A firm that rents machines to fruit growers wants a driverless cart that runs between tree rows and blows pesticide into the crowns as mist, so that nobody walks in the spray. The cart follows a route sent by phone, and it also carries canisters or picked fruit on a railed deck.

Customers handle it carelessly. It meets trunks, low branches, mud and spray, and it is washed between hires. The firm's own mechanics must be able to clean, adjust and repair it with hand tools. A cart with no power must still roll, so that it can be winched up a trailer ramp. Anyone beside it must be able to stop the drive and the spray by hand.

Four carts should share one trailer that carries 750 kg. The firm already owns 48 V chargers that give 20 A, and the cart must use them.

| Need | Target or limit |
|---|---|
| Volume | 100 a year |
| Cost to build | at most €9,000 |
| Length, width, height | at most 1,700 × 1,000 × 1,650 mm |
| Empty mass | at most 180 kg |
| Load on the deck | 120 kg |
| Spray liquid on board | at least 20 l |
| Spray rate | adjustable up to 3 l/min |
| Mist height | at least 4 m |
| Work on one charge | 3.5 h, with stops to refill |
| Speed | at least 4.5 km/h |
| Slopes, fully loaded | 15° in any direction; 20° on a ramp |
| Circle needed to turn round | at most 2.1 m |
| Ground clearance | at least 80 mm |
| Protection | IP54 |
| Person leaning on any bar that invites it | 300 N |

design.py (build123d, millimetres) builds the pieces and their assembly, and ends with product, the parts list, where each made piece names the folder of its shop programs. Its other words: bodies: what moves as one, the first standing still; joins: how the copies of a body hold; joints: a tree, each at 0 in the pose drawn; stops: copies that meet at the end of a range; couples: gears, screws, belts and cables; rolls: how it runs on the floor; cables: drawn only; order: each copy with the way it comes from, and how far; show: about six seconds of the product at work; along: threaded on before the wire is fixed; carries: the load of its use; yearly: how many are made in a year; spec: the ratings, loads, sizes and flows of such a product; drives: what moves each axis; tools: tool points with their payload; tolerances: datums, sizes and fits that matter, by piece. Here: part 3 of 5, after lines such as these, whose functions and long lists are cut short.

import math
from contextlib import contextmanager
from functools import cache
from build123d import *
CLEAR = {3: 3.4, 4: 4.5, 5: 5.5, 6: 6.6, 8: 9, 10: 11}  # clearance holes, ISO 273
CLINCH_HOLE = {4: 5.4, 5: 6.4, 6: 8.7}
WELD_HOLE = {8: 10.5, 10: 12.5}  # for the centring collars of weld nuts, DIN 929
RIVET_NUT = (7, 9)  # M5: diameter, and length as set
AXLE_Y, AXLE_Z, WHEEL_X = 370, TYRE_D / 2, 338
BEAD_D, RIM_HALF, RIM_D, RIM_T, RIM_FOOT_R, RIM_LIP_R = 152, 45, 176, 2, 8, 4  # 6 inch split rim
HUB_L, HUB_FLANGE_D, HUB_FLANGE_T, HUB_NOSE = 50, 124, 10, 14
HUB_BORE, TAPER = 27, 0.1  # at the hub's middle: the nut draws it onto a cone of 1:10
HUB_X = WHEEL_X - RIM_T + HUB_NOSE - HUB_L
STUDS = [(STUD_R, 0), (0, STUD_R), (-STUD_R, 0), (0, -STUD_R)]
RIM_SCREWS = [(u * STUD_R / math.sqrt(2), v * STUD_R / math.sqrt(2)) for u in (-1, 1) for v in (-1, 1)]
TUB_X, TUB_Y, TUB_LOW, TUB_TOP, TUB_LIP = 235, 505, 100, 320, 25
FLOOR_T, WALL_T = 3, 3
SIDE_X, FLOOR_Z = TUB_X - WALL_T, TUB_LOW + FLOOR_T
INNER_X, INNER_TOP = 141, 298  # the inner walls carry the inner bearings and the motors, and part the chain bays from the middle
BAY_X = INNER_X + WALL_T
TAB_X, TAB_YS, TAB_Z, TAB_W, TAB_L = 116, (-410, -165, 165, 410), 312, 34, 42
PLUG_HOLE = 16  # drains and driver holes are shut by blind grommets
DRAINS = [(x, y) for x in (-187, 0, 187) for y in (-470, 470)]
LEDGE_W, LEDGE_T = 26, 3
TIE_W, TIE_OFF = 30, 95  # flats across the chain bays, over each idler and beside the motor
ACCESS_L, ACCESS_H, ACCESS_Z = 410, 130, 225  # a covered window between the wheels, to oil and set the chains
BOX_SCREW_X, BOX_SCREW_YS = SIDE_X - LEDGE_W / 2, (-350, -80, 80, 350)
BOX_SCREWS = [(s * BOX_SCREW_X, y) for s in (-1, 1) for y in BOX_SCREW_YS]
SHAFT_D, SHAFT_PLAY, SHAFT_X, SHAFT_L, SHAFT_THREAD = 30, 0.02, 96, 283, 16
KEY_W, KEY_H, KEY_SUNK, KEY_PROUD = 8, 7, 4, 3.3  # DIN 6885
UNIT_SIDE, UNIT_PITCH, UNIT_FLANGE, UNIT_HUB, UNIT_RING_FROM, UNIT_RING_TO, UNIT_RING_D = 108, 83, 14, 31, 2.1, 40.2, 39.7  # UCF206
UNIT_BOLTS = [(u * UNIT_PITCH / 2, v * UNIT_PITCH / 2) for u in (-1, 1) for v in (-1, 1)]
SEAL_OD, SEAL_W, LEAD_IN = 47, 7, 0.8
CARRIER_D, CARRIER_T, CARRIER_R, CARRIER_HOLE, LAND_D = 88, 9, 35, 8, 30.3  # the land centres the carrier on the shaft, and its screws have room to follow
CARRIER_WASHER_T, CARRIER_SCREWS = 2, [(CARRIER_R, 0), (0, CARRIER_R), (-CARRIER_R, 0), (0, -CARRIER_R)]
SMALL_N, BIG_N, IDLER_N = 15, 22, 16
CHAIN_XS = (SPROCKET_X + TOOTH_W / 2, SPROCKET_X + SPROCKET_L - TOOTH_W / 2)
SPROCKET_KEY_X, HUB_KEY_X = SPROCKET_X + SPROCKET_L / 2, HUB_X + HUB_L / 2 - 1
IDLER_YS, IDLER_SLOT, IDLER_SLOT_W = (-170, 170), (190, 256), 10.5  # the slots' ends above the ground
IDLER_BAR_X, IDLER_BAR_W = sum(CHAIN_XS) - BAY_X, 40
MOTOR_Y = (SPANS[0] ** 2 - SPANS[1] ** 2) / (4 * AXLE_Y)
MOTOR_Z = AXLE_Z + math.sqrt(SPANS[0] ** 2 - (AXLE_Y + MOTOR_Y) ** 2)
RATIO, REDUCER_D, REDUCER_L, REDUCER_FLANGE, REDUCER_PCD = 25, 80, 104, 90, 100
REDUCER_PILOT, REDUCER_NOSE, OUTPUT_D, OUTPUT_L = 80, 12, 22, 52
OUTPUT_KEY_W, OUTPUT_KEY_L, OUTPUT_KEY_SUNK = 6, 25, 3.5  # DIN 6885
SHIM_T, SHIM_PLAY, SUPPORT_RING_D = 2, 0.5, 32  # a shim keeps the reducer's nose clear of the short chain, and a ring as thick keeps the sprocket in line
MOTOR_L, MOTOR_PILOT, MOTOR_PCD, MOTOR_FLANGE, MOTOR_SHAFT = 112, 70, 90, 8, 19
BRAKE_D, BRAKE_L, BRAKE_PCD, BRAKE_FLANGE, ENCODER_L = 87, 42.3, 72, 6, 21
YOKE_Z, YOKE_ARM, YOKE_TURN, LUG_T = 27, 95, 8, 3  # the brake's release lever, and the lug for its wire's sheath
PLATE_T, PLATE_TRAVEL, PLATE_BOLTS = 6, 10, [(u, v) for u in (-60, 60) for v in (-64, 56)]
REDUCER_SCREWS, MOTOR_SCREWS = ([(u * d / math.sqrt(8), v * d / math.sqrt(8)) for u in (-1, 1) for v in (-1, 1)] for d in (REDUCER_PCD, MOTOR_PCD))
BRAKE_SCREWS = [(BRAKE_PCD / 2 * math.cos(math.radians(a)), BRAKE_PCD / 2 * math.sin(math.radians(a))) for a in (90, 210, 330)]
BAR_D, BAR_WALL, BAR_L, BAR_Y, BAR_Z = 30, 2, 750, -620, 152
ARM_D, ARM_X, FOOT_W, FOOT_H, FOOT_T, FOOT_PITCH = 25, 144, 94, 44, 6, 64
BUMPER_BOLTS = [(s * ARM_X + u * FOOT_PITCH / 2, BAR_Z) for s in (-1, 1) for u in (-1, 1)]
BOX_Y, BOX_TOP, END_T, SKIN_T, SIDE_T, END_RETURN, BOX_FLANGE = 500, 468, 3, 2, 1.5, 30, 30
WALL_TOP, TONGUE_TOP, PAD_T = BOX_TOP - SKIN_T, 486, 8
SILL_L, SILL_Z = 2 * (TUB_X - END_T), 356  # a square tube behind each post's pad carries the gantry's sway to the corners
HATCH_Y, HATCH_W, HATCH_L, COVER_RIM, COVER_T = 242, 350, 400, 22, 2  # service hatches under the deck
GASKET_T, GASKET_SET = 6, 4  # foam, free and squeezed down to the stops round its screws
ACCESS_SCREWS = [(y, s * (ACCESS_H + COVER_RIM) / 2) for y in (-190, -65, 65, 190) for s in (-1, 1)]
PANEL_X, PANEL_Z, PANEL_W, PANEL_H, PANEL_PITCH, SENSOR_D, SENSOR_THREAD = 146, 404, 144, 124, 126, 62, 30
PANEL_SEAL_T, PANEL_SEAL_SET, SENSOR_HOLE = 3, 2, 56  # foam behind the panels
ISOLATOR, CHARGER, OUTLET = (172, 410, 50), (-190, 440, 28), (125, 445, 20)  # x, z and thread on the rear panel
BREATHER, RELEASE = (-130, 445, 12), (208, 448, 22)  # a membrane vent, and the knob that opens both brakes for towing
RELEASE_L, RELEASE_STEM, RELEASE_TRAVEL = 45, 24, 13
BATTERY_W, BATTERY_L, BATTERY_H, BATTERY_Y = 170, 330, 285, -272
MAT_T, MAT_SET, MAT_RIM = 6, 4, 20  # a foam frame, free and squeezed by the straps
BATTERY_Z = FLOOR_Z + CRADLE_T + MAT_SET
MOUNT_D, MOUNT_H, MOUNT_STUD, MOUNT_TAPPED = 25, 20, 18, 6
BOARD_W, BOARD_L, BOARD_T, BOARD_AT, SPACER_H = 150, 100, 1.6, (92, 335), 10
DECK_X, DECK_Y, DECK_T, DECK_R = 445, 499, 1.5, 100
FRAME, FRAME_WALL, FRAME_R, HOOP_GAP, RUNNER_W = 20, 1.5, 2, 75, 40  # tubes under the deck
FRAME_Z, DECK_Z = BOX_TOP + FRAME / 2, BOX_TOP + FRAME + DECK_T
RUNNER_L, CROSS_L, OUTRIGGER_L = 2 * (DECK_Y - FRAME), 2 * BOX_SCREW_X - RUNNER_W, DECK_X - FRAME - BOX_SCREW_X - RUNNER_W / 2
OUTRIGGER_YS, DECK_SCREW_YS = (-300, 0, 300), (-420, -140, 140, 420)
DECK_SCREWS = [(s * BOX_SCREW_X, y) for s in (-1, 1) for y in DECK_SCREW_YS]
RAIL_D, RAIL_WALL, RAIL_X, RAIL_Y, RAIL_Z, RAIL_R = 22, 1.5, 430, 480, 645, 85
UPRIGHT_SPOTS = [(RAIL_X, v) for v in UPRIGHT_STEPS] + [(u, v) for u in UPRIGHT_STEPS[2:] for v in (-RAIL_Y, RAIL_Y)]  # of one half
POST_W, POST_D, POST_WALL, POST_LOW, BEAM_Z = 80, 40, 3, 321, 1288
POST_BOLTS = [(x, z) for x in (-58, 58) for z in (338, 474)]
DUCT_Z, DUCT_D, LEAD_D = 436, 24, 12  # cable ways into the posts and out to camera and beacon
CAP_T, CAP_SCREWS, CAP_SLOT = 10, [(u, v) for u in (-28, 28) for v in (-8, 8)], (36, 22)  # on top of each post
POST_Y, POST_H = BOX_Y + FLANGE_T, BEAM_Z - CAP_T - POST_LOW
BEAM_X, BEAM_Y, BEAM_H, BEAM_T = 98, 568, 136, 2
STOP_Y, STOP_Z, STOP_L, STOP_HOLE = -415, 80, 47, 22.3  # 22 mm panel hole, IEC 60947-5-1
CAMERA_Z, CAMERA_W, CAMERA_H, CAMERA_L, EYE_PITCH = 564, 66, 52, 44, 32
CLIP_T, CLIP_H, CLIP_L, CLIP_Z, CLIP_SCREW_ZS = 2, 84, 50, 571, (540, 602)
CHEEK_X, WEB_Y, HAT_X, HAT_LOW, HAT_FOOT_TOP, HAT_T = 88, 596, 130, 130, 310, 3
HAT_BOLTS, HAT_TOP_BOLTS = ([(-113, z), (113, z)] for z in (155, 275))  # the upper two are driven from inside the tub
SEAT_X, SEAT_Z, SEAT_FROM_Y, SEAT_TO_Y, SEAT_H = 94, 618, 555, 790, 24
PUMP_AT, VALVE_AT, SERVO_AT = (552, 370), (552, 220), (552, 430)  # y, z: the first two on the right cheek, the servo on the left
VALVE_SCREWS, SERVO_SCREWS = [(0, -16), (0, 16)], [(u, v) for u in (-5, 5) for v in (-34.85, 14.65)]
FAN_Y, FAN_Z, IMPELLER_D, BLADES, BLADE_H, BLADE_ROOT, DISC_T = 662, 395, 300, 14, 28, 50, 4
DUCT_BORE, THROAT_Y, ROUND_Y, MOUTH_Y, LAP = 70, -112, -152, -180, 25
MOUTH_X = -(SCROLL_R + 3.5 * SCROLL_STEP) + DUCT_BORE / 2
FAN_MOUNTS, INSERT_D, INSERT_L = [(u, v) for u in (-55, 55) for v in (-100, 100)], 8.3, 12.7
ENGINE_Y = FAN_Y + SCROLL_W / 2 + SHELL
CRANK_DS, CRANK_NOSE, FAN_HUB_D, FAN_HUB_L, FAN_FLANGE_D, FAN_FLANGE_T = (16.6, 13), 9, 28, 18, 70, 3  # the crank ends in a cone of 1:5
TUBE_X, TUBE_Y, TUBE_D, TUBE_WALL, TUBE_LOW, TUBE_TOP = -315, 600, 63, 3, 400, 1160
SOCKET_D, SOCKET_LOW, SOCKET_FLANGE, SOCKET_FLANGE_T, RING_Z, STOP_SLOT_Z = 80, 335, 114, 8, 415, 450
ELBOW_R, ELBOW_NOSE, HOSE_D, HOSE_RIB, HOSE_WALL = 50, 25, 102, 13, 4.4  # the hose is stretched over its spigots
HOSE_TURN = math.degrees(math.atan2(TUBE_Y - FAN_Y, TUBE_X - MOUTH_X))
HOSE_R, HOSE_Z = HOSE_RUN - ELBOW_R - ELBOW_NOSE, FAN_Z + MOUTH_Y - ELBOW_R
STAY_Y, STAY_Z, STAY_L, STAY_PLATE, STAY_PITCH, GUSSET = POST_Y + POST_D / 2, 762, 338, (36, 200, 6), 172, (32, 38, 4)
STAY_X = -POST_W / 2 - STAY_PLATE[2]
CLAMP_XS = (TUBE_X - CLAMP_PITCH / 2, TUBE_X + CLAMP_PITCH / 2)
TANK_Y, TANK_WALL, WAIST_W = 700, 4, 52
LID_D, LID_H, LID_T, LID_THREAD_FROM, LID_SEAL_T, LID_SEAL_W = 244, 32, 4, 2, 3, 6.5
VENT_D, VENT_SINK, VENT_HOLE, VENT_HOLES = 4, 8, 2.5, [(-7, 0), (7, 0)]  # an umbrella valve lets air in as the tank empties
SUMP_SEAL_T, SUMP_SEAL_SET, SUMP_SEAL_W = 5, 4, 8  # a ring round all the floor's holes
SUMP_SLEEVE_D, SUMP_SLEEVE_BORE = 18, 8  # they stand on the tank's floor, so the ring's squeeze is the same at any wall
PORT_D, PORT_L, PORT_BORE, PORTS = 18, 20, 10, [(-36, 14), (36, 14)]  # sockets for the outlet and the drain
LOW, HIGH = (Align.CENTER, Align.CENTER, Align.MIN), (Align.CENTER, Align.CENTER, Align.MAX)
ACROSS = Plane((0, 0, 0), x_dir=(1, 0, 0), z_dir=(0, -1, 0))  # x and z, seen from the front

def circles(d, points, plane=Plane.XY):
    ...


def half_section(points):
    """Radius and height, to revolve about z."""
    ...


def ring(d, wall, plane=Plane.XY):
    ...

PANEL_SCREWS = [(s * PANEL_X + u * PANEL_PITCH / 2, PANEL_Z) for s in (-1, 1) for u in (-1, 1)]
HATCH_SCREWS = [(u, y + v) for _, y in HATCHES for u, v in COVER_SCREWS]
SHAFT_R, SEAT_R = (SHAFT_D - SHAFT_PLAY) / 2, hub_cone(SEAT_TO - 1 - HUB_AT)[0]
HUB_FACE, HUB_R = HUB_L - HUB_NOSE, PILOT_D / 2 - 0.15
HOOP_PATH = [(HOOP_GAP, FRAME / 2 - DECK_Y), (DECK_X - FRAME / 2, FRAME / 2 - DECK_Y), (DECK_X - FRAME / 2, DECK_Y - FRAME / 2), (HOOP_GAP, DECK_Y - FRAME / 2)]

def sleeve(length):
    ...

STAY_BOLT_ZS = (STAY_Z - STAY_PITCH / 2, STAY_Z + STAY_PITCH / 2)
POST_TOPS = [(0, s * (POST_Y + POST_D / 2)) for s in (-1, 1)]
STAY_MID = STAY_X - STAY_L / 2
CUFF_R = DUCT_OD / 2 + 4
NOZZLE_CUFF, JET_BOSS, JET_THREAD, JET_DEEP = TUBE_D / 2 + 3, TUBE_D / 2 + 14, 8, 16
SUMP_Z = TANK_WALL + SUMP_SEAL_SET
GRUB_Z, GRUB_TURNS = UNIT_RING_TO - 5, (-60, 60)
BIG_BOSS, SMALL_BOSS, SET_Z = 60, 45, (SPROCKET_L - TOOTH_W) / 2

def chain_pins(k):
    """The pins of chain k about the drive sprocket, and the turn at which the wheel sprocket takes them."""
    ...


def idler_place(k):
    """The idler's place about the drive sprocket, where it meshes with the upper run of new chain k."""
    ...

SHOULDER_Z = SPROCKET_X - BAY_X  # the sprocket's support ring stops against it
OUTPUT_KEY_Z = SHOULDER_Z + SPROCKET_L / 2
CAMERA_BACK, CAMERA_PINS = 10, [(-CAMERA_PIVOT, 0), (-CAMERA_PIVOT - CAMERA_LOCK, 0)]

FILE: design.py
def make_isolator():
    r = ISOLATOR[2] / 2
    with BuildPart() as switch:
        revolve(half_section([(0, -30), (r, -30), (r, 0), (r + 8, 0), (r + 8, 8), (r, 12), (0, 12)]), Axis.Z)
        with BuildSketch(Plane.XY.offset(12)):
            SlotOverall(2 * r - 4, 14, rotation=90)  # grip
        extrude(amount=18)
        extrude(circles(12, [(-12, 0), (12, 0)], Plane.XY.offset(-30)), -8)  # terminals
    return switch.part


def make_socket(d, rise):
    """A round sealed socket with its cap or plug on."""
    with BuildPart() as socket:
        revolve(half_section([(0, -22), (d / 2, -22), (d / 2, 0), (d / 2 + 4, 0), (d / 2 + 4, 3), (d / 2, 3), (d / 2, 6), (d / 2 + 3, 6), (d / 2 + 3, 20), (d / 2 - 1, 22), (d / 2 - 2, rise), (0, rise)]), Axis.Z)
    return socket.part


def make_breather():
    r = BREATHER[2] / 2
    with BuildPart() as vent:
        revolve(half_section([(0, -10), (r, -10), (r, 0), (r + 3, 0), (r + 3, 5), (r + 1, 7), (0, 7)]), Axis.Z)
    return vent.part


def make_panel_nut(d):
    with BuildPart() as nut:
        with BuildSketch():
            RegularPolygon(d / 2 + 3, 6, major_radius=False)
            Circle(d / 2, mode=Mode.SUBTRACT)
        extrude(amount=5)
    return nut.part


def make_stop_body():
    with BuildPart() as body:
        revolve(half_section([(0, -STOP_L), (9.5, -STOP_L), (9.5, -13), (11, -13), (11, 0), (14.75, 0), (14.75, 10), (13.75, 11), (9.1, 11), (9.1, 5), (0, 5)]), Axis.Z)
    return body.part


def make_stop_head():
    with BuildPart() as head:
        with Locations((0, 0, 20)):
            Cylinder(20, 19, align=LOW)
        fillet(head.edges().group_by(Axis.Z)[-1], 9.5)
        with Locations((0, 0, 10)):
            Cylinder(9.05, 10, align=LOW)
    return head.part


# Bought: engine and liquid line. The engine's flange lies on z = 0, its shaft points along -z, y is up.

BORE_Z = 78  # the cylinder's axis


BARREL = Plane((0, 0, BORE_Z), x_dir=(1, 0, 0), z_dir=(0, 1, 0))
CARBURETTOR, LEVER_L, LEVER_UP = BARREL.offset(83).location * Pos(-64, 0, 0), 18, 23
RELAY_PAD, RELAY_H, RELAY_SCREW = 54, 26, (0, 22)  # the ignition relay sits on the crankcase
RELAY = Plane((-RELAY_PAD, 0, BORE_Z), x_dir=(0, -1, 0), z_dir=(-1, 0, 0))
WIRE_STOP = (CARBURETTOR * Pos(-36, -LEVER_L, LEVER_UP + 1)).position


def make_crankcase():
    with BuildPart() as case:
        revolve(half_section([(0, -3), (20, -3), (20, 0), (60, 0), (60, 16), (34, 18), (34, 42), (50, 46), (50, 112), (0, 112)]), Axis.Z)
        extrude(circles(56, [(0, 0)], BARREL), 54)
        with BuildSketch(RELAY):
            RectangleRounded(28, 60, 4)
        extrude(amount=-10)
        extrude(circles(5, [RELAY_SCREW], RELAY), -12, mode=Mode.SUBTRACT)  # M5
        revolve(half_section([(0, -3), (8.55, -3), (8.55, 55), (36, 55), (36, 101), (0, 101)]), Axis.Z, mode=Mode.SUBTRACT)
    return case.part


def make_ignition_relay():
    with BuildPart() as relay:
        with BuildSketch():
            RectangleRounded(28, 28, 3)
        extrude(amount=RELAY_H)
        with BuildSketch():
            SlotCenterPoint((0, RELAY_SCREW[1] / 2), RELAY_SCREW, 14)
            with Locations(RELAY_SCREW):
                Circle(CLEAR[5] / 2, mode=Mode.SUBTRACT)
        extrude(amount=2)
    return relay.part


def make_engine_switch():
    """The engine's own stop switch, on the air filter; it is drawn as one piece"""
    with BuildPart() as switch:
        with Locations((-96, 80, BORE_Z + 35)):
            Box(16, 22, 4, align=LOW)
            Box(10, 14, 9, align=LOW)
    return switch.part


def make_engine_cylinder():
    with BuildPart() as cylinder:
        extrude(circles(50, [(0, 0)], BARREL.offset(54)), 78)
        for k in range(8):  # cooling fins
            with BuildSketch(BARREL.offset(60 + 10 * k)):
                RectangleRounded(76, 68, 10)
            extrude(amount=2.5)
        extrude(circles(16, [(0, 0)], BARREL.offset(132)), 26)  # sparking plug and its cap
        extrude(circles(23, [(68, BORE_Z)], Plane.YZ), 48, both=True)  # inlet and exhaust ports
    return cylinder.part


def make_throttle_lever():
    """The carburettor's spring pulls it back to idle."""
    with BuildPart() as lever:
        extrude(circles(5.9, [(0, 0)], Plane(CARBURETTOR).offset(LEVER_UP)), -LEVER_UP - 13.9)
        with BuildSketch(Plane(CARBURETTOR).offset(LEVER_UP)):
            with Locations((0, -LEVER_L / 2)):
                SlotCenterToCenter(LEVER_L, 8, rotation=90)
        extrude(amount=2)
    return lever.part


def make_crankshaft():
    seat, small = -CRANK_NOSE - FAN_HUB_L + 1, CRANK_DS[1] + (CRANK_DS[0] - CRANK_DS[1]) / FAN_HUB_L
    with BuildPart() as crank:
        revolve(half_section([(0, seat - 14), (5, seat - 14), (5, seat), (small / 2, seat), (8.5, 2 - CRANK_NOSE), (8.5, 55.1), (35, 55.1), (35, 100.9), (0, 100.9)]), Axis.Z)
    return crank.part


def make_engine_cowl():
    with BuildPart() as cowl:
        with BuildSketch(Plane.XY.offset(BORE_Z)) as outline:
            with Locations((0, 84)):
                Rectangle(96, 62, align=(Align.CENTER, Align.MIN))
            fillet(outline.vertices().group_by(Axis.Y)[-1], 18)
        extrude(amount=40, both=True)
        with Locations((0, 108, BORE_Z)):
            Box(80, 49, 72, mode=Mode.SUBTRACT)
            with GridLocations(0, 10, 1, 4):  # louvres
                Box(64, 5, 90, mode=Mode.SUBTRACT)
        extrude(circles(20, [(0, BORE_Z)], ACROSS), -160, mode=Mode.SUBTRACT)
    return cowl.part


def make_engine_air_filter():
    with BuildPart() as unit:
        with Locations((-96, 62, BORE_Z)):
            Box(36, 84, 70)
        fillet(unit.edges(), 9)
        with Locations((-64, 68, BORE_Z)):  # carburettor
            Box(32, 30, 36)
        extrude(circles(6, [(0, 0)], Plane(CARBURETTOR)), -14, mode=Mode.SUBTRACT)
        with Locations(WIRE_STOP):  # the throttle wire's sheath ends here
            Box(3, 14, 12)
            Cylinder(1.5, 3, rotation=(0, 90, 0), mode=Mode.SUBTRACT)
    return unit.part


def make_engine_silencer():
    with BuildPart() as silencer:
        with Locations((78, 46, BORE_Z + 4)):
            Box(52, 100, 76)
        fillet(silencer.edges(), 12)
        extrude(circles(24, [(68, BORE_Z)], Plane.YZ.offset(48)), 10)
        extrude(circles(16, [(78, 20)], Plane.XY.offset(BORE_Z + 40)), 10)
    return silencer.part


def make_silencer_guard():
    """A slotted cage that stands 10 off the silencer, on two pins."""
    with BuildPart() as guard:
        for less, mode in ((0, Mode.ADD), (1, Mode.SUBTRACT)):
            with BuildSketch(Plane.YZ.offset(57)):
                with Locations((46, BORE_Z + 4)):
                    RectangleRounded(122 - 2 * less, 98 - 2 * less, 16 - less)
            extrude(amount=58 - less, mode=mode)
        with Locations((115, 46, BORE_Z + 4)):
            with GridLocations(0, 12, 1, 8):
                Box(6, 4, 60, mode=Mode.SUBTRACT)
        extrude(circles(6, [(10, BORE_Z + 4), (82, BORE_Z + 4)], Plane.YZ.offset(104)), 10.5)
        extrude(circles(18, [(78, 20)], Plane.XY.offset(BORE_Z + 50)), 4, mode=Mode.SUBTRACT)  # the exhaust leaves through this hole
    return guard.part


def make_engine_starter():
    with BuildPart() as starter:
        revolve(half_section([(0, 112), (50, 112), (56, 122), (56, 146), (42, 160), (0, 162)]), Axis.Z)
        with Locations((0, 0, 134)):
            with PolarLocations(55, 14):  # air slots
                Box(8, 7, 16, mode=Mode.SUBTRACT)
        extrude(circles(12, [(0, 148)], ACROSS), -72)
        extrude(circles(16, [(76, 148)], Plane.YZ), 28, both=True)  # the cord's handle
    return starter.part


def make_engine_fuel_tank():
    with BuildPart() as tank:
        with Locations((-20, -95, 104)):
            Box(170, 76, 116)
        fillet(tank.edges(), 16)
        with Locations((0, -53.5, BORE_Z)):
            Box(30, 7, 40)  # saddle under the crankcase
        extrude(circles(38, [(-72, 130)], ACROSS.offset(59)), -18)  # filler cap
    return tank.part


def make_servo_case():
    with BuildPart() as case:
        with Locations((0, -10.1, -26.7)):
            Box(20, 40.4, 36.7, align=LOW)
        with Locations((0, -10.1, 0)):
            Box(20, 54.5, 2.5, align=LOW)
        Cylinder(6.5, 11.6, align=LOW)
        extrude(circles(4.4, SERVO_SCREWS), 2.5, mode=Mode.SUBTRACT)
        extrude(circles(6, [(0, 0)], Plane.XY.offset(11.6)), -6, mode=Mode.SUBTRACT)
    return case.part


HORN_L, HORN_Z = 18, 15


def make_servo_horn():
    with BuildPart() as horn:
        extrude(circles(5.9, [(0, 0)], Plane.XY.offset(5.7)), 9)
        with BuildSketch(Plane.XY.offset(HORN_Z - 1.5)):
            with Locations((0, -HORN_L / 2)):
                SlotCenterToCenter(HORN_L, 8, rotation=90)
            with Locations((0, -HORN_L)):
                Circle(1, mode=Mode.SUBTRACT)
        extrude(amount=3)
    return horn.part


VALVE_L, COIL_D, PUMP_L, PUMP_D, PORTED_H, VALVE_BORE_Z = 56, 32, 60, 44, 34, 20
G14 = 13.157  # G1/4, ISO 228


def ported(width, length, d, height):
    """A body with two G1/4 ports and a round coil or motor on it. Its back lies on z = 0, the waterway runs along y."""
    with BuildPart() as unit:
        Box(width, length, PORTED_H, align=LOW)
        with Locations((0, 0, PORTED_H)):
            Cylinder(d / 2, height, align=LOW)
        extrude(circles(6, [(0, VALVE_BORE_Z)], ACROSS), length, both=True, mode=Mode.SUBTRACT)
        for side in (-1, 1):
            extrude(circles(G14, [(0, VALVE_BORE_Z)], ACROSS.offset(side * length / 2)), -side * 11, mode=Mode.SUBTRACT)
        extrude(circles(5, VALVE_SCREWS), 11, mode=Mode.SUBTRACT)
    return unit.part


def make_spray_valve():
    return ported(28, VALVE_L, COIL_D, 38)


def make_spray_pump():
    return ported(56, PUMP_L, PUMP_D, 66)


def make_vent_valve():
    """Its umbrella lies under the lid, on z = 0; its barb sits in the countersink."""
    neck = LID_T - (VENT_SINK - VENT_D) / 2
    with BuildPart() as valve:
        revolve(half_section([(0, -2), (4, -2), (10, -0.6), (10, 0), (VENT_D / 2 + 0.1, 0), (VENT_D / 2 + 0.1, neck), (VENT_D / 2 + 1.1, neck + 1), (1, LID_T), (0, LID_T)]), Axis.Z)
    return valve.part


TAIL_HEX, BARB_L, TAIL_KNEE, STRAINER_BOWL = 6, 22, 15, 30
TAIL_L = TAIL_HEX + BARB_L
COCK_L, COCK_THREAD, COCK_FLATS, COCK_BORE, COCK_BALL, COCK_STEM, COCK_NECK, COCK_H = 42, 9, 20, 8, 11.2, 5, 16.7, 27


def barbs(plane):
    with BuildPart() as tail:
        with Locations(*[plane.offset(BARB_L / 4 * k) for k in range(4)]):
            Cone(4.5, 3.9, BARB_L / 4, align=LOW)
    return tail.part


def make_hose_tail(bowl=0):
    """G1/4 to 8 mm hose; with a bowl it is the line strainer."""
    with BuildPart() as tail:
        extrude(hexagon(17), TAIL_HEX)
        Cylinder(G14 / 2, 8, align=HIGH)
        if bowl:
            extrude(circles(30, [(0, 0)], Plane.XY.offset(TAIL_HEX)), bowl)
        add(barbs(Plane.XY.offset(TAIL_HEX + bowl)))
        Hole(3)
    return tail.part


def make_elbow_tail():
    """Its barbs point along +x."""
    with BuildPart() as tail:
        extrude(hexagon(17), TAIL_HEX)
        Cylinder(G14 / 2, 8, align=HIGH)
        Cylinder(TAIL_HEX + 1, TAIL_KNEE + 7, align=LOW)
        add(barbs(Plane((TAIL_HEX - 1, 0, TAIL_KNEE), z_dir=(1, 0, 0))))
        extrude(circles(6.4, [(0, 0)], Plane.XY.offset(TAIL_KNEE + 4)), -TAIL_L, mode=Mode.SUBTRACT)
        extrude(circles(6, [(0, TAIL_KNEE)], Plane.YZ), TAIL_L, mode=Mode.SUBTRACT)
    return tail.part


def make_tank_port():
    with BuildPart() as port:
        extrude(ring(PORT_D, (PORT_D - G14) / 2), PORT_L)
    return port.part


def make_cock_body():
    """A mini ball valve along x, its male end toward -x."""
    end = COCK_L / 2
    with BuildPart() as body:
        extrude(circles(G14, [(0, 0)], Plane.YZ), -end)
        extrude(circles(COCK_FLATS - 1, [(0, 0)], Plane.YZ.offset(COCK_THREAD - end)), COCK_L - COCK_THREAD - 1)
        extrude(hexagon(COCK_FLATS, plane=Plane.YZ.offset(COCK_THREAD - end)), 5)
        extrude(hexagon(COCK_FLATS, plane=Plane.YZ.offset(end)), -COCK_THREAD - 2)
        Cylinder(COCK_STEM, COCK_NECK, align=LOW)
        extrude(circles(COCK_BORE, [(0, 0)], Plane.YZ), end, both=True, mode=Mode.SUBTRACT)
        extrude(circles(G14, [(0, 0)], Plane.YZ.offset(end)), -COCK_THREAD, mode=Mode.SUBTRACT)
        Sphere(COCK_BALL / 2 + 0.15, mode=Mode.SUBTRACT)
        Cylinder(COCK_STEM / 2 + 0.1, COCK_H, align=LOW, mode=Mode.SUBTRACT)
    return body.part


def make_cock_handle():
    with BuildPart() as handle:
        Sphere(COCK_BALL / 2)
        Cylinder(COCK_STEM / 2, COCK_H, align=LOW)
        extrude(circles(COCK_BORE, [(0, 0)], Plane.YZ), COCK_BALL, both=True, mode=Mode.SUBTRACT)
        with BuildSketch(Plane.XY.offset(COCK_H)):
            Circle(COCK_STEM)
            SlotOverall(24, 5.5)
        extrude(amount=COCK_NECK + 0.3 - COCK_H)
    return handle.part


def make_metering_jet():
    """Screws into the nozzle along -z; its hose tail points along +y."""
    with BuildPart() as jet:
        revolve(half_section([(0, 2 - JET_BOSS), (3, 2 - JET_BOSS), (3, -JET_DEEP), (JET_THREAD / 2, -JET_DEEP), (JET_THREAD / 2, 0), (9, 0), (9, 20), (5, 20), (5, 22), (12, 22), (12, 30), (10, 32), (0, 32)]), Axis.Z)
        extrude(circles(9, [(0, 11)], ACROSS), -28)
        extrude(circles(5, [(0, 11)], ACROSS), -28, mode=Mode.SUBTRACT)
        extrude(circles(3, [(0, 0)], Plane.XY.offset(13)), -JET_BOSS - 13, mode=Mode.SUBTRACT)
    return jet.part


def make_air_hose():
    """It starts at the elbow's nose, runs along +x and turns up to the socket."""
    rise = SOCKET_LOW - HOSE_Z - HOSE_R
    ribs = round(HOSE_R * math.pi / 2 / (HOSE_RIB + 3))
    up = Plane((HOSE_R, 0, HOSE_R))
    places = [Pos(0, 0, HOSE_R) * Rot(0, -90 * (k + 0.6) / ribs, 0) * Pos(0, 0, -HOSE_R) * Rot(0, 90, 0) for k in range(ribs)]
    places += [up.offset(z).location for z in range(HOSE_RIB - 2, int(rise), HOSE_RIB)]
    with BuildPart() as rib:
        revolve(half_section([(CUFF_R - 2, -4), (HOSE_D / 2, -2), (HOSE_D / 2, 2), (CUFF_R - 2, 4)]), Axis.Z)
    with BuildPart() as hose:
        extrude(ring(2 * CUFF_R, HOSE_WALL, Plane.YZ), -LAP)
        revolve(ring(2 * CUFF_R, HOSE_WALL, Plane.YZ), Axis((0, 0, HOSE_R), (0, -1, 0)), 90)
        extrude(ring(2 * CUFF_R, HOSE_WALL, up), rise + LAP)
        with Locations(*places):
            add(rib.part)
    return hose.part


def make_hose_clip():
    with BuildPart() as clip:
        with Locations((CUFF_R + 5, 0, 0)):
            Box(9.5, 22, 11)  # worm housing
        extrude(ring(2 * CUFF_R + 1.4, 1), 4.5, both=True)
    return clip.part


def make_o_ring():
    with BuildPart() as seal:
        Torus(TUBE_D / 2 + 1.5, 1.5)
    return seal.part


# Bought: small parts

def make_rubber_mount():
    """A stud below, a tapped hole on top."""
    with BuildPart() as mount:
        Cylinder(MOUNT_D / 2, MOUNT_H, align=LOW)
        Cylinder(3, MOUNT_STUD, align=HIGH)
        extrude(circles(6, [(0, 0)], Plane.XY.offset(MOUNT_H)), -MOUNT_TAPPED, mode=Mode.SUBTRACT)
    return mount.part


RIB_GRIP = 0.09  # of the plugs in their tubes; their ribs are drawn as one smooth skirt


def make_round_plug():
    with BuildPart() as plug:
        Cylinder(BAR_D / 2, 4, align=LOW)
        fillet(plug.edges().group_by(Axis.Z)[-1], 2)
        extrude(ring(BAR_D - 2 * BAR_WALL + RIB_GRIP, 1.6), -13)
    return plug.part

def make_square_plug(w, h, wall, drain=0):
    with BuildPart() as plug:
        with BuildSketch():
            RectangleRounded(w, h, FRAME_R)
        extrude(amount=3)
        with BuildSketch():
            RectangleRounded(w - 2 * wall + RIB_GRIP, h - 2 * wall + RIB_GRIP, 1)
            Rectangle(w - 2 * wall - 4, h - 2 * wall - 4, mode=Mode.SUBTRACT)
        extrude(amount=-11)
        if drain:
            Hole(drain / 2)
    return plug.part


def make_grommet(d, length):
    """A rubber bush with its collar on z = 0."""
    with BuildPart() as grommet:
        revolve(half_section([(d / 2 - 1.5, -length), (d / 2 - 0.5, -length), (d / 2 + 0.2, 1 - length), (d / 2 + 0.2, 0), (d / 2 + 3, 0), (d / 2 + 3, 2), (d / 2 - 0.5, 2), (d / 2 - 1.5, 1)]), Axis.Z)
    return grommet.part


def make_blind_grommet(t):
    """It snaps into sheet of thickness t, whose outer face lies on z = 0."""
    r = PLUG_HOLE / 2
    with BuildPart() as grommet:
        revolve(half_section([(0, 2), (r + 1.5, 2), (r + 2.5, 1), (r + 2.5, 0), (r + 0.2, 0), (r + 0.2, -t), (r + 0.9, -t), (r - 0.5, -t - 2), (r - 2, -t - 2), (r - 2, 0.5), (0, 0.5)]), Axis.Z)
    return grommet.part


def make_slot_grommet():
    """Lines the cable slot through a post's cap and the beam; its collar lies on z = 0."""
    length, width = CAP_SLOT
    with BuildPart() as grommet:
        for grow, height in ((0.4, -CAP_T - BEAM_T), (6, 2)):
            with BuildSketch():
                SlotOverall(length + grow, width + grow)
                SlotOverall(length - 3, width - 3, mode=Mode.SUBTRACT)
            extrude(amount=height)
    return grommet.part


def make_spacer_sleeve(length):
    return sleeve(length)


def make_sump_sleeve():
    with BuildPart() as spacer:
        extrude(ring(SUMP_SLEEVE_D, (SUMP_SLEEVE_D - SUMP_SLEEVE_BORE) / 2), SUMP_SEAL_SET)
    return spacer.part


def make_large_washer():
    with BuildPart() as washer:
        extrude(ring(15, (15 - 5.3) / 2), CARRIER_WASHER_T)
    return washer.part


def make_support_ring():
    with BuildPart() as support:
        extrude(ring(SUPPORT_RING_D, (SUPPORT_RING_D - OUTPUT_D) / 2), SHIM_T)
    return support.part


def make_spacer():
    with BuildPart() as spacer:
        with BuildSketch():
            RegularPolygon(2.75, 6, major_radius=False)
        extrude(amount=SPACER_H)
        Cylinder(1.5, 6, align=HIGH)
        extrude(circles(3, [(0, 0)], Plane.XY.offset(SPACER_H)), -7, mode=Mode.SUBTRACT)
    return spacer.part


FLATS = {4: 7, 5: 8, 6: 10, 8: 13, 10: 16, 16: 24}
HEX_KEY = {3: 2, 4: 2.5, 5: 3, 6: 4, 8: 5, 10: 6}
CAP_HEAD = {4: 7, 5: 8.5, 6: 10, 8: 13, 10: 16}
BUTTON_HEAD = {3: 5.7, 4: 7.6, 5: 9.5, 6: 10.5, 8: 14, 10: 17.5}
LOCK_NUT = {4: (3.2, 5), 5: (4.7, 6.2), 6: (5.2, 7), 8: (6.8, 9.2), 10: (8.4, 11.4), 16: (14.8, 19.6)}
WASHER = {6: (6.4, 12, 1.6), 8: (8.4, 16, 1.6), 10: (10.5, 20, 2), 16: (17, 45, 6)}
CLINCH = {4: (7.9, 2), 5: (8.7, 2), 6: (11, 4)}
WELD_NUT = {8: (14, 5.6, 0.9), 10: (17, 6.85, 1.15)}  # across flats, height on the sheet, and the collar's height


def hexagon(flats, bore=0, plane=Plane.XY):
    with BuildSketch(plane) as outline:
        RegularPolygon(flats / 2, 6, major_radius=False)
        if bore:
            Circle(bore / 2, mode=Mode.SUBTRACT)
    return outline.sketch


def shank(d, length):
    return [(0, -length), (d / 2 - 0.5, -length), (d / 2, 0.5 - length), (d / 2, 0)]


@cache
def make_cap_screw(d, length):
    r = CAP_HEAD[d] / 2
    with BuildPart() as screw:
        revolve(half_section([*shank(d, length), (r, 0), (r, 0.9 * d), (0.9 * r, d), (0, d)]), Axis.Z)
        extrude(hexagon(0.8 * d, plane=Plane.XY.offset(d)), -0.55 * d, mode=Mode.SUBTRACT)
    return screw.part


@cache
def make_button_screw(d, length):
    r, high = BUTTON_HEAD[d] / 2, 0.55 * d
    with BuildPart() as screw:
        revolve(half_section([*shank(d, length), (r, 0), (r, 0.15 * high), (0.9 * r, 0.4 * high), (0.45 * r, high), (0, high)]), Axis.Z)
        extrude(hexagon(HEX_KEY[d], plane=Plane.XY.offset(high)), -0.6 * high, mode=Mode.SUBTRACT)
    return screw.part


@cache
def make_hex_bolt(d, length):
    with BuildPart() as bolt:
        revolve(half_section([*shank(d, length), (0, 0)]), Axis.Z)
        extrude(hexagon(FLATS[round(d)]), {6: 4, 8: 5.3, 10: 6.4, 16: 10}[round(d)])
    return bolt.part


@cache
def make_set_screw(d, length):
    with BuildPart() as screw:
        revolve(half_section([*shank(d, length), (0, 0)]), Axis.Z)
        extrude(hexagon(d / 2), -0.4 * min(d, length), mode=Mode.SUBTRACT)
    return screw.part


IDLER_BOLT_L = 90


def make_carriage_bolt():
    with BuildPart() as bolt:
        revolve(half_section([*shank(10, IDLER_BOLT_L), (12, 0), (12, 0.8), (9, 3), (4, 4.7), (0, 5)]), Axis.Z)
        Box(10, 10, 6, align=HIGH)
    return bolt.part


@cache
def make_lock_nut(d):
    metal, high = LOCK_NUT[d]
    with BuildPart() as nut:
        extrude(hexagon(FLATS[d], d), metal)
        revolve(half_section([(d / 2, metal), (0.47 * FLATS[d], metal), (0.4 * FLATS[d], high), (d / 2, high)]), Axis.Z)
    return nut.part


@cache
def make_washer(d):
    bore, outside, t = WASHER[d]
    with BuildPart() as washer:
        extrude(ring(outside, (outside - bore) / 2), t)
    return washer.part


def make_clinch_nut(d):
    outside, high = CLINCH[d]
    with BuildPart() as nut:
        revolve(half_section([(d / 2, -0.9), (CLINCH_HOLE[d] / 2, -0.9), (CLINCH_HOLE[d] / 2, 0), (outside / 2, 0), (outside / 2, high), (d / 2, high)]), Axis.Z)
    return nut.part


def make_weld_nut(d):
    flats, high, collar_h = WELD_NUT[d]
    collar_d = WELD_HOLE[d] - 0.1
    with BuildPart() as nut:
        extrude(hexagon(flats, d), high)
        extrude(ring(collar_d, (collar_d - d) / 2), -collar_h)
    return nut.part


def make_weld_stud():
    with BuildPart() as stud:
        revolve(half_section([*shank(6, 20), (0, 0)]), Axis.Z)
    return stud.part


def make_rivet_nut():
    """Its thin head and the bulge behind the wall are left out"""
    with BuildPart() as nut:
        extrude(ring(RIVET_NUT[0], (RIVET_NUT[0] - 5) / 2), -RIVET_NUT[1])
    return nut.part


def make_insert():
    with BuildPart() as insert:
        extrude(ring(INSERT_D, (INSERT_D - 6) / 2), -INSERT_L)
    return insert.part


# Where each piece goes, in the order of assembly. Screws that go into tapped metal get medium thread lock.

PLACES, BODIES, JOINS, STEPS = {}, {"frame": []}, [], [[]]
UP, DOWN, LEFT, RIGHT, FRONT, BACK = (0, 0, 1), (0, 0, -1), (1, 0, 0), (-1, 0, 0), (0, -1, 0), (0, 1, 0)
HERE, OVER, HALVES = Location(), Rot(180, 0, 0), (Location(), Rot(0, 0, 180))


def numbers(vector):
    return [round(v, 4) + 0 for v in vector]


def pointing(place, way=UP):
    return numbers((place * Pos(*way)).position - place.position)


def facing(way, x, y, z):
    """A place whose z axis points along way; where that is level, its y axis points up."""
    return Plane((x, y, z), x_dir=Vector(UP).cross(Vector(way)) if way[2] == 0 else LEFT, z_dir=way).location


def spread(place, points, z=0, turn=HERE):
    return [place * Pos(u, v, z) * turn for u, v in points]


def copies(name, places, body=None):
    names = [f"{name}-{len(PLACES.get(name, [])) + k + 1}" for k in range(len(places))]
    PLACES.setdefault(name, []).extend(places)
    if body:
        BODIES.setdefault(body, []).extend(names)
    return names


def step(names, way, travel, **how):
    STEPS[-1].append({"put": names, **(how or {"from": list(way), "travel": travel} if STEPS[-1] else {})})


def fit(name, places, way=None, travel=60, body=None, lowered=0, **how):
    """Copies of one piece. They come along their own z axis, unless another way is given."""
    places = places if isinstance(places, list) else [places]
    names, ways = copies(name, places, body), [tuple(way or pointing(p)) for p in places]
    for each in dict.fromkeys(ways):
        path = {"path": [[travel * v for v in each], [0, 0, lowered]]} if lowered else how
        step([n for n, w in zip(names, ways) if w == each], each, travel, **path)
    return names


def fit_unit(place, parts, way=None, travel=60):
    """A bought unit: the name and the body of each of its parts."""
    names = [copies(name, [place], body)[0] for name, body in parts.items()]
    step(names, way or pointing(place), travel)
    return names


def screw(name, places, body=None):
    return fit(name, places, travel=float(name.split("x")[-1]) + 12, body=body)


def join(how, names, *others):
    JOINS.extend([a, b, how] for a in names for other in others for b in other)


@contextmanager
def aside(name, way=UP, travel=300, **how):
    """What is fitted inside this block is built on the bench and goes on as one."""
    STEPS.append([])
    yield
    steps = STEPS.pop()
    STEPS[-1].append({"group": name, "steps": steps})
    step(["@" + name], way, travel, **how)


# The tub is MAG welded, with sealed outer seams; the ledges are welded from below, clear of the box
with aside("tub"):
    floor, inner = fit("Tub floor", HERE), []
    for half in HALVES:
        with aside(f"inner wall {len(inner)}", pointing(half, LEFT), 160):
            inner += fit("Inner wall", half * Pos(INNER_X, 0, 0))
            join("press", fit("Clinch nut M6", spread(half, [(TAB_X, y) for y in TAB_YS], TAB_Z - WALL_T, OVER), travel=10), inner[-1:])
            join("weld", fit("Weld nut M10", [place for y in (-AXLE_Y, AXLE_Y) for place in spread(half * facing(LEFT, BAY_X, y, AXLE_Z), UNIT_BOLTS)], travel=20), inner[-1:])
    join("weld", inner, floor)
    join("weld", fit("Weld nut M10", [facing(BACK, x, FLOOR_T - TUB_Y, z) for x, z in BUMPER_BOLTS], travel=20), floor)
    join("weld", fit("Weld nut M8", [facing(FRONT, x, TUB_Y - FLOOR_T, z) for x, z in HAT_BOLTS], travel=40, lowered=200), floor)
    cradle = fit("Battery tray", Pos(0, BATTERY_Y, FLOOR_Z), UP, 240)
    join("weld", cradle, floor)
    for k, half in enumerate(HALVES):
        bars = fit("Idler bar", [half * facing(LEFT, IDLER_BAR_X, y, 0) for y in IDLER_YS], UP)
        join("weld", bars, floor)
        with aside(f"side wall {k}", pointing(half, LEFT), 60):
            wall = fit("Side wall", half * Pos(SIDE_X, 0, 0))
            nuts = [(y + u, AXLE_Z + v) for y in (-AXLE_Y, AXLE_Y) for u, v in CARRIER_SCREWS] + [(u, ACCESS_Z + v) for u, v in ACCESS_SCREWS]
            join("press", fit("Clinch nut M5", spread(half * facing(LEFT, SIDE_X, 0, 0), nuts, turn=OVER), travel=10), wall)
        join("weld", wall, floor)
        ties = fit("Bay tie", [half * Pos((BAY_X + SIDE_X) / 2, y, INNER_TOP - WALL_T) for y in (*IDLER_YS, MOTOR_Y + TIE_OFF)])
        join("weld", ties, wall, inner[k:k + 1])
        for bar, tie in zip(bars, ties):
            join("weld", [bar], [tie])
        with aside(f"ledge {k}", UP, 60):
            ledge = fit("Tub ledge", half * Pos(BOX_SCREW_X, 0, TUB_TOP - LEDGE_T))
            join("press", fit("Clinch nut M6", spread(half, [(BOX_SCREW_X, y) for y in BOX_SCREW_YS], TUB_TOP - LEDGE_T, OVER), travel=10), ledge)
        join("weld", ledge, wall)
join("press", fit("Drain grommet", spread(HERE, DRAINS, TUB_LOW, OVER), travel=12), floor)

JOINTS, COUPLES, DRIVES, WHEELS = [], [], [], []
GEARING = RATIO * BIG_N / SMALL_N


def hinge(name, place, axis, **more):
    JOINTS.append({"name": name, "type": "hinge", "on": "frame", "moves": name, "at": numbers(place.position), "axis": list(axis), **more})


def fit_bearing(place, turned, body, label, **how):
    with aside(label, **how):
        step(copies("Bearing housing", [place]) + copies("Bearing ring", [turned], body), UP, 0)
        fit("Set screw M6x5", [turned * Rot(0, 0, turn) * Pos(SHAFT_R + 5, 0, GRUB_Z) * Rot(0, 90, 0) for turn in GRUB_TURNS], travel=12, body=body)


def fit_axle(half, k, body):
    """Stub shaft k of one side with its bearings, seal and sprocket; its keys stand nearly upright."""
    out, inward, centre = pointing(half, LEFT), pointing(half, RIGHT), half * facing(LEFT, 0, (-AXLE_Y, AXLE_Y)[k], AXLE_Z)
    axle = centre * Rot(0, 0, chain_pins(k)[1] + 360 / BIG_N * (BIG_N // 4))
    fit_bearing(centre * Pos(0, 0, SIDE_X) * OVER, axle * Pos(0, 0, SIDE_X) * OVER, body, f"{body} outer bearing", path=[[30 * v for v in inward], [0, 0, 230]])
    screw("Bolt M10x35", spread(centre, UNIT_BOLTS, TUB_X))  # their heads are bedded in sealant, which is not drawn
    fit("Lock nut M10", spread(centre, UNIT_BOLTS, SIDE_X - UNIT_FLANGE, OVER), travel=30, lowered=230)
    row = axle * Pos(0, 0, CHAIN_XS[k]) * (OVER if k else HERE)
    sprocket = fit("Wheel sprocket", row, UP, 230, body)
    fit("Stub shaft", axle * Pos(0, 0, SHAFT_X), out, 160, body)
    fit("Sprocket key", axle * Pos(SHAFT_D / 2 - KEY_SUNK, 0, SPROCKET_KEY_X) * Rot(0, 90, 0), inward, 95, body)
    screw("Set screw M6x12", row * Pos(SHAFT_D / 2 - KEY_SUNK + KEY_H + 12, 0, SET_Z) * Rot(0, 90, 0), body)
    fit_bearing(centre * Pos(0, 0, INNER_X) * OVER, axle * Pos(0, 0, INNER_X) * OVER, body, f"{body} inner bearing", way=inward, travel=50)
    fit("Bolt M10x25", spread(centre, UNIT_BOLTS, INNER_X - UNIT_FLANGE, OVER), lowered=230)
    with aside(f"{body} seal", out, 160):  # it goes on once the bearings have set the shaft, and is bedded in sealant, which is not drawn
        carrier = fit("Seal carrier", centre * Pos(0, 0, TUB_X))
        join("press", fit("Shaft seal", centre * Pos(0, 0, TUB_X + SEAL_W) * OVER, travel=20), carrier)
    fit("Large washer", spread(centre, CARRIER_SCREWS, TUB_X + CARRIER_T), travel=10)
    screw("Button screw M5x16", spread(centre, CARRIER_SCREWS, TUB_X + CARRIER_T + CARRIER_WASHER_T))
    hinge(body, centre * Pos(0, 0, WHEEL_X), LEFT)
    return axle, sprocket


def fit_wheel(axle, body):
    hub, middle = axle * Pos(0, 0, HUB_X), axle * Pos(0, 0, WHEEL_X)
    fit("Hub key", axle * Pos(HUB_BORE / 2 - KEY_SUNK, 0, HUB_KEY_X) * Rot(0, 90, 0), body=body)
    with aside(f"{body} hub", pointing(axle), 90):
        fit("Wheel hub", hub, body=body)
        screw("Cap screw M10x30", spread(hub, STUDS, HUB_FACE - HUB_FLANGE_T, OVER), body)
    fit("Hub washer", hub * Pos(0, 0, HUB_L), body=body)
    fit("Lock nut M16", hub * Pos(0, 0, HUB_L + WASHER[16][2]), body=body)
    with aside(body, pointing(axle), 130):
        tyre = copies("Tyre", [facing(LEFT, *middle.position)], body)
        step(tyre + copies("Inner tube", [middle], body), UP, 0)
        rims = [fit("Rim half", middle * side, travel=90, body=body)[0] for side in (HERE, OVER)]
        join("press", tyre, rims)  # 1.5 bar of air holds the beads on their seats
        screw("Button screw M6x16", spread(middle, RIM_SCREWS, -RIM_T, OVER), body)
        fit("Lock nut M6", spread(middle, RIM_SCREWS, RIM_T), body=body)
    fit("Lock nut M10", spread(middle, STUDS, RIM_T), body=body)
    WHEELS.append([body, tyre[0]])


def fit_motor(half, side):
    """The geared motor of one side, with its brake, encoder and double sprocket."""
    face, output, rotor, lever = half * facing(LEFT, BAY_X, MOTOR_Y, MOTOR_Z), f"{side} reducer", f"{side} rotor", f"{side} brake lever"
    seat = face * Pos(0, 0, -SHIM_T)
    flange = seat * Pos(0, 0, -REDUCER_L)
    tail, inward = flange * Pos(0, 0, -MOTOR_L) * Rot(0, 180, 0), pointing(half, RIGHT)
    with aside(f"{side} geared motor", UP, 200):
        gears = fit_unit(seat, {"Reducer case": None, "Reducer output": output, "Reducer input": rotor})
        fit("Reducer shim", seat)
        fit("Motor plate", face)
        screw("Button screw M6x16", spread(face, REDUCER_SCREWS, PLATE_T))
        fit("Support ring", seat * Pos(0, 0, SHOULDER_Z), body=output)
        fit("Reducer key", seat * Pos(OUTPUT_D / 2 - OUTPUT_KEY_SUNK, 0, OUTPUT_KEY_Z) * Rot(0, 90, 0), travel=20, body=output)
        row = face * Pos(0, 0, CHAIN_XS[0] - BAY_X)
        sprocket = fit("Drive sprocket", row, body=output)
        screw("Set screw M6x12", row * Pos(OUTPUT_D / 2 + 2.5 + 12, 0, SET_Z) * Rot(0, 90, 0), output)
        motor = fit_unit(flange, {"Motor stator": None, "Motor rotor": rotor}, inward)
        screw("Cap screw M6x20", spread(flange, MOTOR_SCREWS, -MOTOR_FLANGE, OVER))
        step(copies("Brake body", [tail]) + copies("Brake lever", [tail], lever) + copies("Brake disc", [tail * Rot(0, 0, 180)], rotor), inward, 70)
        encoder = fit_unit(tail * Pos(0, 0, BRAKE_L), {"Encoder case": None, "Encoder disc": rotor})
        join("press", encoder[1:], motor[1:])  # its hub has a set screw
        screw("Cap screw M4x55", spread(tail, BRAKE_SCREWS, BRAKE_L + 4))
    fit("Washer M8", spread(face, PLATE_BOLTS, -WALL_T, OVER), travel=10)
    fit("Bolt M8x25", spread(face, PLATE_BOLTS, -WALL_T - WASHER[8][2], OVER), travel=27, lowered=230)
    fit("Lock nut M8", spread(face, PLATE_BOLTS, PLATE_T), travel=20)
    hinge(output, face, LEFT)
    hinge(rotor, flange, LEFT)
    hinge(lever, tail * Pos(0, 0, YOKE_Z), pointing(tail, RIGHT), range=[0, YOKE_TURN])
    COUPLES.append({"follows": lever, "drive": "brake release", "ratio": math.degrees(1 / YOKE_ARM), "cable": True})
    COUPLES.append({"follows": rotor, "drive": output, "ratio": RATIO, "between": [gears[2], gears[1]], "unit": True})
    return motor, sprocket


def fit_idler(half, k, body):
    """The bolt's square neck lies in the inner wall's slot, so one spanner sets it from the window."""
    out, place = pointing(half, LEFT), half * facing(LEFT, 0, MOTOR_Y, MOTOR_Z) * idler_place(k)
    wall = facing(out, *(place * Pos(0, 0, BAY_X)).position)
    bar, spacers = wall * Pos(0, 0, IDLER_BAR_X - BAY_X), ("Short spacer", "Long spacer")
    with aside(body, path=[pointing(half, (0, -math.copysign(62, IDLER_YS[k]), 0)), pointing(half, (110, 0, 0))]):
        fit(spacers[k], wall)
        idler = fit_unit(place * Pos(0, 0, CHAIN_XS[k]), {"Idler sprocket": body, "Idler ring": None})
        fit(spacers[1 - k], bar * OVER, out)
    fit("Idler bolt", wall * Pos(0, 0, -WALL_T) * OVER, travel=IDLER_BOLT_L + 45, lowered=120)
    fit("Washer M10", bar * Pos(0, 0, WALL_T), travel=40)
    fit("Lock nut M10", bar * Pos(0, 0, WALL_T + WASHER[10][2]), travel=40)
    hinge(body, place * Pos(0, 0, CHAIN_XS[k]), LEFT)
    return idler[:1]


SIDES = [(HALVES[0], "left", ("front", "rear")), (HALVES[1], "right", ("rear", "front"))]  # the nearer wheel first
AXLES = {f"{side} {end} wheel": fit_axle(half, k, f"{side} {end} wheel") for half, side, ends in SIDES for k, end in enumerate(ends)}
IDLERS = {f"{side} {end} idler": fit_idler(half, k, f"{side} {end} idler") for half, side, ends in SIDES for k, end in enumerate(ends)}
for half, side, ends in SIDES:
    motor, small = fit_motor(half, side)
    near, far = (f"{side} {end} wheel" for end in ends)
    chains = [fit(name, half * facing(LEFT, x, MOTOR_Y, MOTOR_Z), in_place="opened")[0] for name, x in zip(("Short chain", "Long chain"), CHAIN_XS)]
    COUPLES += [{"follows": f"{side} reducer", "drive": near, "between": small + AXLES[near][1], "belt": chains[0]},
                {"follows": far, "drive": f"{side} reducer", "between": AXLES[far][1] + small, "belt": chains[1]}]
    # 3.2 and 6.4 N m at the motor, less a tenth. Turning on the spot with payload and a full tank asks 150 at a grip of 0.6, and 190 at 0.8.
    DRIVES.append({"joint": near, "by": motor, "rated": 105, "peak": 210, "speed": 3000 * 6 / GEARING, "brake": True})
    for end, loop in zip(ends, chains):
        COUPLES.append({"follows": f"{side} {end} idler", "drive": f"{side} reducer", "between": IDLERS[f"{side} {end} idler"] + small, "belt": loop, "crossed": True})
for half in HALVES:
    window = half * facing(LEFT, TUB_X, 0, ACCESS_Z)
    fit("Chain cover gasket", window, travel=20)
    fit("Gasket stop", spread(window, ACCESS_SCREWS), travel=20)
    fit("Chain cover", window * Pos(0, 0, GASKET_SET), travel=20)
    screw("Button screw M5x12", spread(window, ACCESS_SCREWS, GASKET_SET + COVER_T))
for body, (axle, _) in AXLES.items():
    fit_wheel(axle, body)

with aside("bumper", FRONT):
    bar = fit("Bumper bar", Pos(0, BAR_Y, BAR_Z))
    for x in (-ARM_X, ARM_X):
        arm = fit("Bumper arm", Plane((x, -TUB_Y - FOOT_T, BAR_Z), x_dir=FRONT, z_dir=LEFT).location, BACK)
        join("weld", arm, bar, fit("Bumper foot", facing(FRONT, x, -TUB_Y, BAR_Z), BACK))
    join("weld", fit("Tow plate", Pos(0, BAR_Y - 8, BAR_Z + BAR_D / 2)), bar)
    join("press", fit("Round plug", [facing(way, way[0] * BAR_L / 2, BAR_Y, BAR_Z) for way in (LEFT, RIGHT)]), bar)
fit("Washer M10", [facing(FRONT, x, -TUB_Y - FOOT_T, z) for x, z in BUMPER_BOLTS], travel=10)
screw("Bolt M10x25", [facing(FRONT, x, -TUB_Y - FOOT_T - WASHER[10][2], z) for x, z in BUMPER_BOLTS])

join("glue", fit("Battery mat", Pos(0, BATTERY_Y, BATTERY_Z - MAT_SET), travel=240), cradle)

with aside("upper box"):
    top = fit("Box top", Pos(0, 0, WALL_TOP))
    for name, points in (("Clinch nut M5", HATCH_SCREWS), ("Clinch nut M6", DECK_SCREWS)):
        join("press", fit(name, spread(HERE, points, WALL_TOP, OVER), travel=10), top)
    sides = [fit("Box side", half * Pos(TUB_X, 0, TUB_TOP), DOWN)[0] for half in HALVES]
    join("weld", sides, top)
    pads = []
    for half, name in zip(HALVES, ("Box front", "Box rear")):
        with aside(name.lower(), pointing(half, FRONT)):
            end = fit(name, half * Pos(0, -BOX_Y, 0))
            pads += fit("Post pad", half * facing(FRONT, 0, END_T + PAD_T - BOX_Y, 0), pointing(half, BACK))
            if name == "Box front":
                join("press", fit("Clinch nut M5", [facing(BACK, x, END_T - BOX_Y, z) for x, z in PANEL_SCREWS], travel=10), end)
            join("weld", pads[-1:], end)
            join("weld", fit("Box sill", half * Pos(0, END_T + PAD_T + FRAME / 2 - BOX_Y, SILL_Z) * Rot(0, 0, 90), pointing(half, BACK)), pads[-1:], end)
        join("weld", end, top, sides)
        join("weld", pads[-1:], top)
    for half, pad in zip(HALVES, pads):
        join("press", fit("Duct grommet", half * facing(BACK, 0, END_T + PAD_T - BOX_Y, DUCT_Z)), [pad])
    for x in (-PANEL_X, PANEL_X):
        fit("Panel gasket", facing(FRONT, x, -BOX_Y, PANEL_Z), travel=20)
    fit("Panel stop", [facing(FRONT, x, -BOX_Y, z) for x, z in PANEL_SCREWS], travel=20)
    for x in (-PANEL_X, PANEL_X):
        place = facing(FRONT, x, -BOX_Y - PANEL_SEAL_SET, PANEL_Z)
        with aside(f"sensor {x}", FRONT):
            fit("Sensor panel", place)
            fit("Range sensor", place * Pos(0, 0, SKIN_T))
            fit("Sensor nut", place * OVER)
    screw("Button screw M5x10", [facing(FRONT, x, -BOX_Y - PANEL_SEAL_SET - SKIN_T, z) for x, z in PANEL_SCREWS])
    KNOB = facing(BACK, RELEASE[0], BOX_Y, RELEASE[1])
    release = fit_unit(KNOB, {"Brake release": None, "Brake release knob": "brake release"})
    fit("Brake release nut", KNOB * Pos(0, 0, -END_T) * OVER, path=[[0, -55, 0], [-30, 0, -170]])
    for name, (x, z, _) in (("Isolator", ISOLATOR), ("Charging socket", CHARGER), ("Sprayer socket", OUTLET), ("Breather", BREATHER)):  # each has its own sealing washer
        fit(name, facing(BACK, x, BOX_Y, z))
        fit(f"{name} nut", facing(FRONT, x, BOX_Y - END_T, z), path=[[0, -55, 0], [-0.3 * x, 0, -170]])
JOINTS.append({"name": "brake release", "type": "slide", "on": "frame", "moves": "brake release", "at": numbers(KNOB.position), "axis": list(BACK), "range": [0, RELEASE_TRAVEL], "holds_by": release})
# The box is bedded on the tub in sealant, which is not drawn
fit("Cap screw M6x12", spread(HERE, BOX_SCREWS, TUB_TOP + SIDE_T), travel=170)
join("press", fit("Roof grommet", spread(HERE, BOX_SCREWS, BOX_TOP), travel=12), top)

# The deck's plate is stitch welded to its frame; welds on the frame's top and bottom faces are dressed flush
with aside("deck"):
    plate = fit("Deck plate", Pos(0, 0, DECK_Z - DECK_T))
    cross, hoops = fit("Deck cross tube", Pos(0, 0, FRAME_Z) * Rot(0, 0, 90), DOWN), []
    for half in HALVES:
        hoop = fit("Deck hoop", half * Pos(0, 0, FRAME_Z), DOWN)
        runner = fit("Deck runner", half * Pos(BOX_SCREW_X, 0, FRAME_Z), DOWN)
        join("weld", hoop, plate)
        join("weld", fit("Frame sleeve", [half * Pos(BOX_SCREW_X, y, BOX_TOP) for y in DECK_SCREW_YS], DOWN), runner)
        join("weld", runner, plate, hoop, cross)
        join("weld", fit("Deck outrigger", [half * Pos(BOX_SCREW_X + (RUNNER_W + OUTRIGGER_L) / 2, y, FRAME_Z) * Rot(0, 0, 90) for y in OUTRIGGER_YS], DOWN), runner, hoop)
        hoops += hoop
    holder = fit("Tube holder", Pos(TUBE_X, TUBE_Y, DECK_Z), BACK)
    join("weld", holder, hoop, plate)
    rails = []
    for half in HALVES:
        uprights = fit("Rail upright", [half * Plane((x, y, DECK_Z), x_dir=UP, z_dir=BACK if x == RAIL_X else LEFT).location for x, y in UPRIGHT_SPOTS], UP)
        rails += fit("Rail", half * Pos(0, 0, RAIL_Z))
        join("weld", plate + rails[-1:], uprights)
    join("weld", rails[:1], rails[1:])
    for half, hoop in zip(HALVES, hoops):
        join("press", fit("Square plug", [half * facing(RIGHT, x, y, FRAME_Z) for x, y in HOOP_PATH[::3]], travel=20), [hoop])

# The gantry is TIG welded
for half, name in zip(HALVES, ("Front post", "Rear post")):
    with aside(name.lower(), pointing(half, FRONT)):
        tube = fit(name, half * Pos(0, -POST_Y, POST_LOW))
        join("weld", fit("Post flange", half * facing(FRONT, 0, -BOX_Y, 0), pointing(half, BACK)), tube)
        join("weld", fit("Post cap", half * Pos(*POST_TOPS[0], BEAM_Z - CAP_T)), tube)
        join("press", fit("Post plug", half * facing(DOWN, *POST_TOPS[0], POST_LOW)), tube)
    screw("Button screw M8x16", [half * facing(FRONT, x, -POST_Y, z) for x, z in POST_BOLTS])

CAMERA = Pos(0, -POST_Y - POST_D, CAMERA_Z)
join("crimp", fit("Rivet nut", [facing(FRONT, 0, -POST_Y - POST_D, z) for z in CLIP_SCREW_ZS], travel=20), ["Front post-1"])
fit("Camera bracket", CAMERA, FRONT)
screw("Button screw M5x10", [facing(FRONT, 0, -POST_Y - POST_D - CLIP_T, z) for z in CLIP_SCREW_ZS])
join("press", fit("Lead grommet", CAMERA * facing(FRONT, 0, -CLIP_T, 0)), ["Front post-1"])
fit_unit(CAMERA, {"Camera": None, "Camera face": None}, FRONT)
screw("Button screw M4x10", [CAMERA * facing(way, way[0] * (CAMERA_W / 2 + CLIP_T), y, z) for way in (LEFT, RIGHT) for y, z in CAMERA_PINS])

with aside("stay", RIGHT):
    stay = fit("Stay", Plane((STAY_MID, STAY_Y, STAY_Z), x_dir=DOWN, z_dir=BACK).location)
    foot = fit("Stay plate", facing(RIGHT, -POST_W / 2, STAY_Y, STAY_Z), LEFT)
    join("weld", foot, stay)
    join("weld", fit("Frame sleeve", [facing(BACK, x, STAY_Y - FRAME / 2, STAY_Z) for x in CLAMP_XS]), stay)
    for s in (-1, 1):
        join("weld", fit("Stay gusset", Plane((STAY_X, STAY_Y, STAY_Z + s * FRAME / 2), x_dir=RIGHT, z_dir=(0, s, 0)).location, (0, 0, s)), stay, foot)
    join("press", fit("Square plug", facing(RIGHT, STAY_X - STAY_L, STAY_Y, STAY_Z)), stay)
fit("Post sleeve", [facing(LEFT, POST_WALL - POST_W / 2, STAY_Y, z) for z in STAY_BOLT_ZS], travel=90)
screw("Cap screw M6x100", [facing(RIGHT, STAY_X, STAY_Y, z) for z in STAY_BOLT_ZS])
fit("Washer M6", [facing(LEFT, POST_W / 2, STAY_Y, z) for z in STAY_BOLT_ZS])
fit("Lock nut M6", [facing(LEFT, POST_W / 2 + WASHER[6][2], STAY_Y, z) for z in STAY_BOLT_ZS])

FAN, ENGINE, TANK = facing(FRONT, 0, FAN_Y, FAN_Z), facing(BACK, 0, ENGINE_Y, FAN_Z), Pos(0, TANK_Y, SEAT_Z)
ELBOW = Pos(MOUTH_X, FAN_Y, FAN_Z + MOUTH_Y) * Rot(0, 0, HOSE_TURN)
PUMP, VALVE, SERVO = facing(RIGHT, -CHEEK_X, *PUMP_AT), facing(RIGHT, -CHEEK_X, *VALVE_AT), facing(LEFT, CHEEK_X, *SERVO_AT)
LEVER, STRAINER = ENGINE * CARBURETTOR, PUMP * facing(BACK, 0, PUMP_L / 2, VALVE_BORE_Z)
OUTLET_PORT, DRAIN_PORT = spread(TANK, PORTS, SUMP_Z - PORT_L, OVER)


def fit_cock(port, handle, body, turned):
    """A ball valve screwed into a port; its handle points along the given way, and is turned by 90 to shut it. Gives its free end."""
    way = pointing(port)
    place = Plane((port * Pos(0, 0, COCK_L / 2 - COCK_THREAD)).position, x_dir=way, z_dir=handle).location
    cock = copies("Cock body", [place]) + copies("Cock handle", [place * Rot(0, 0, -turned)], body)
    step(cock, way, 14)
    hinge(body, place, pointing(place, DOWN), range=[-turned, 90 - turned], holds_by=cock)
    return port * Pos(0, 0, COCK_L - COCK_THREAD)
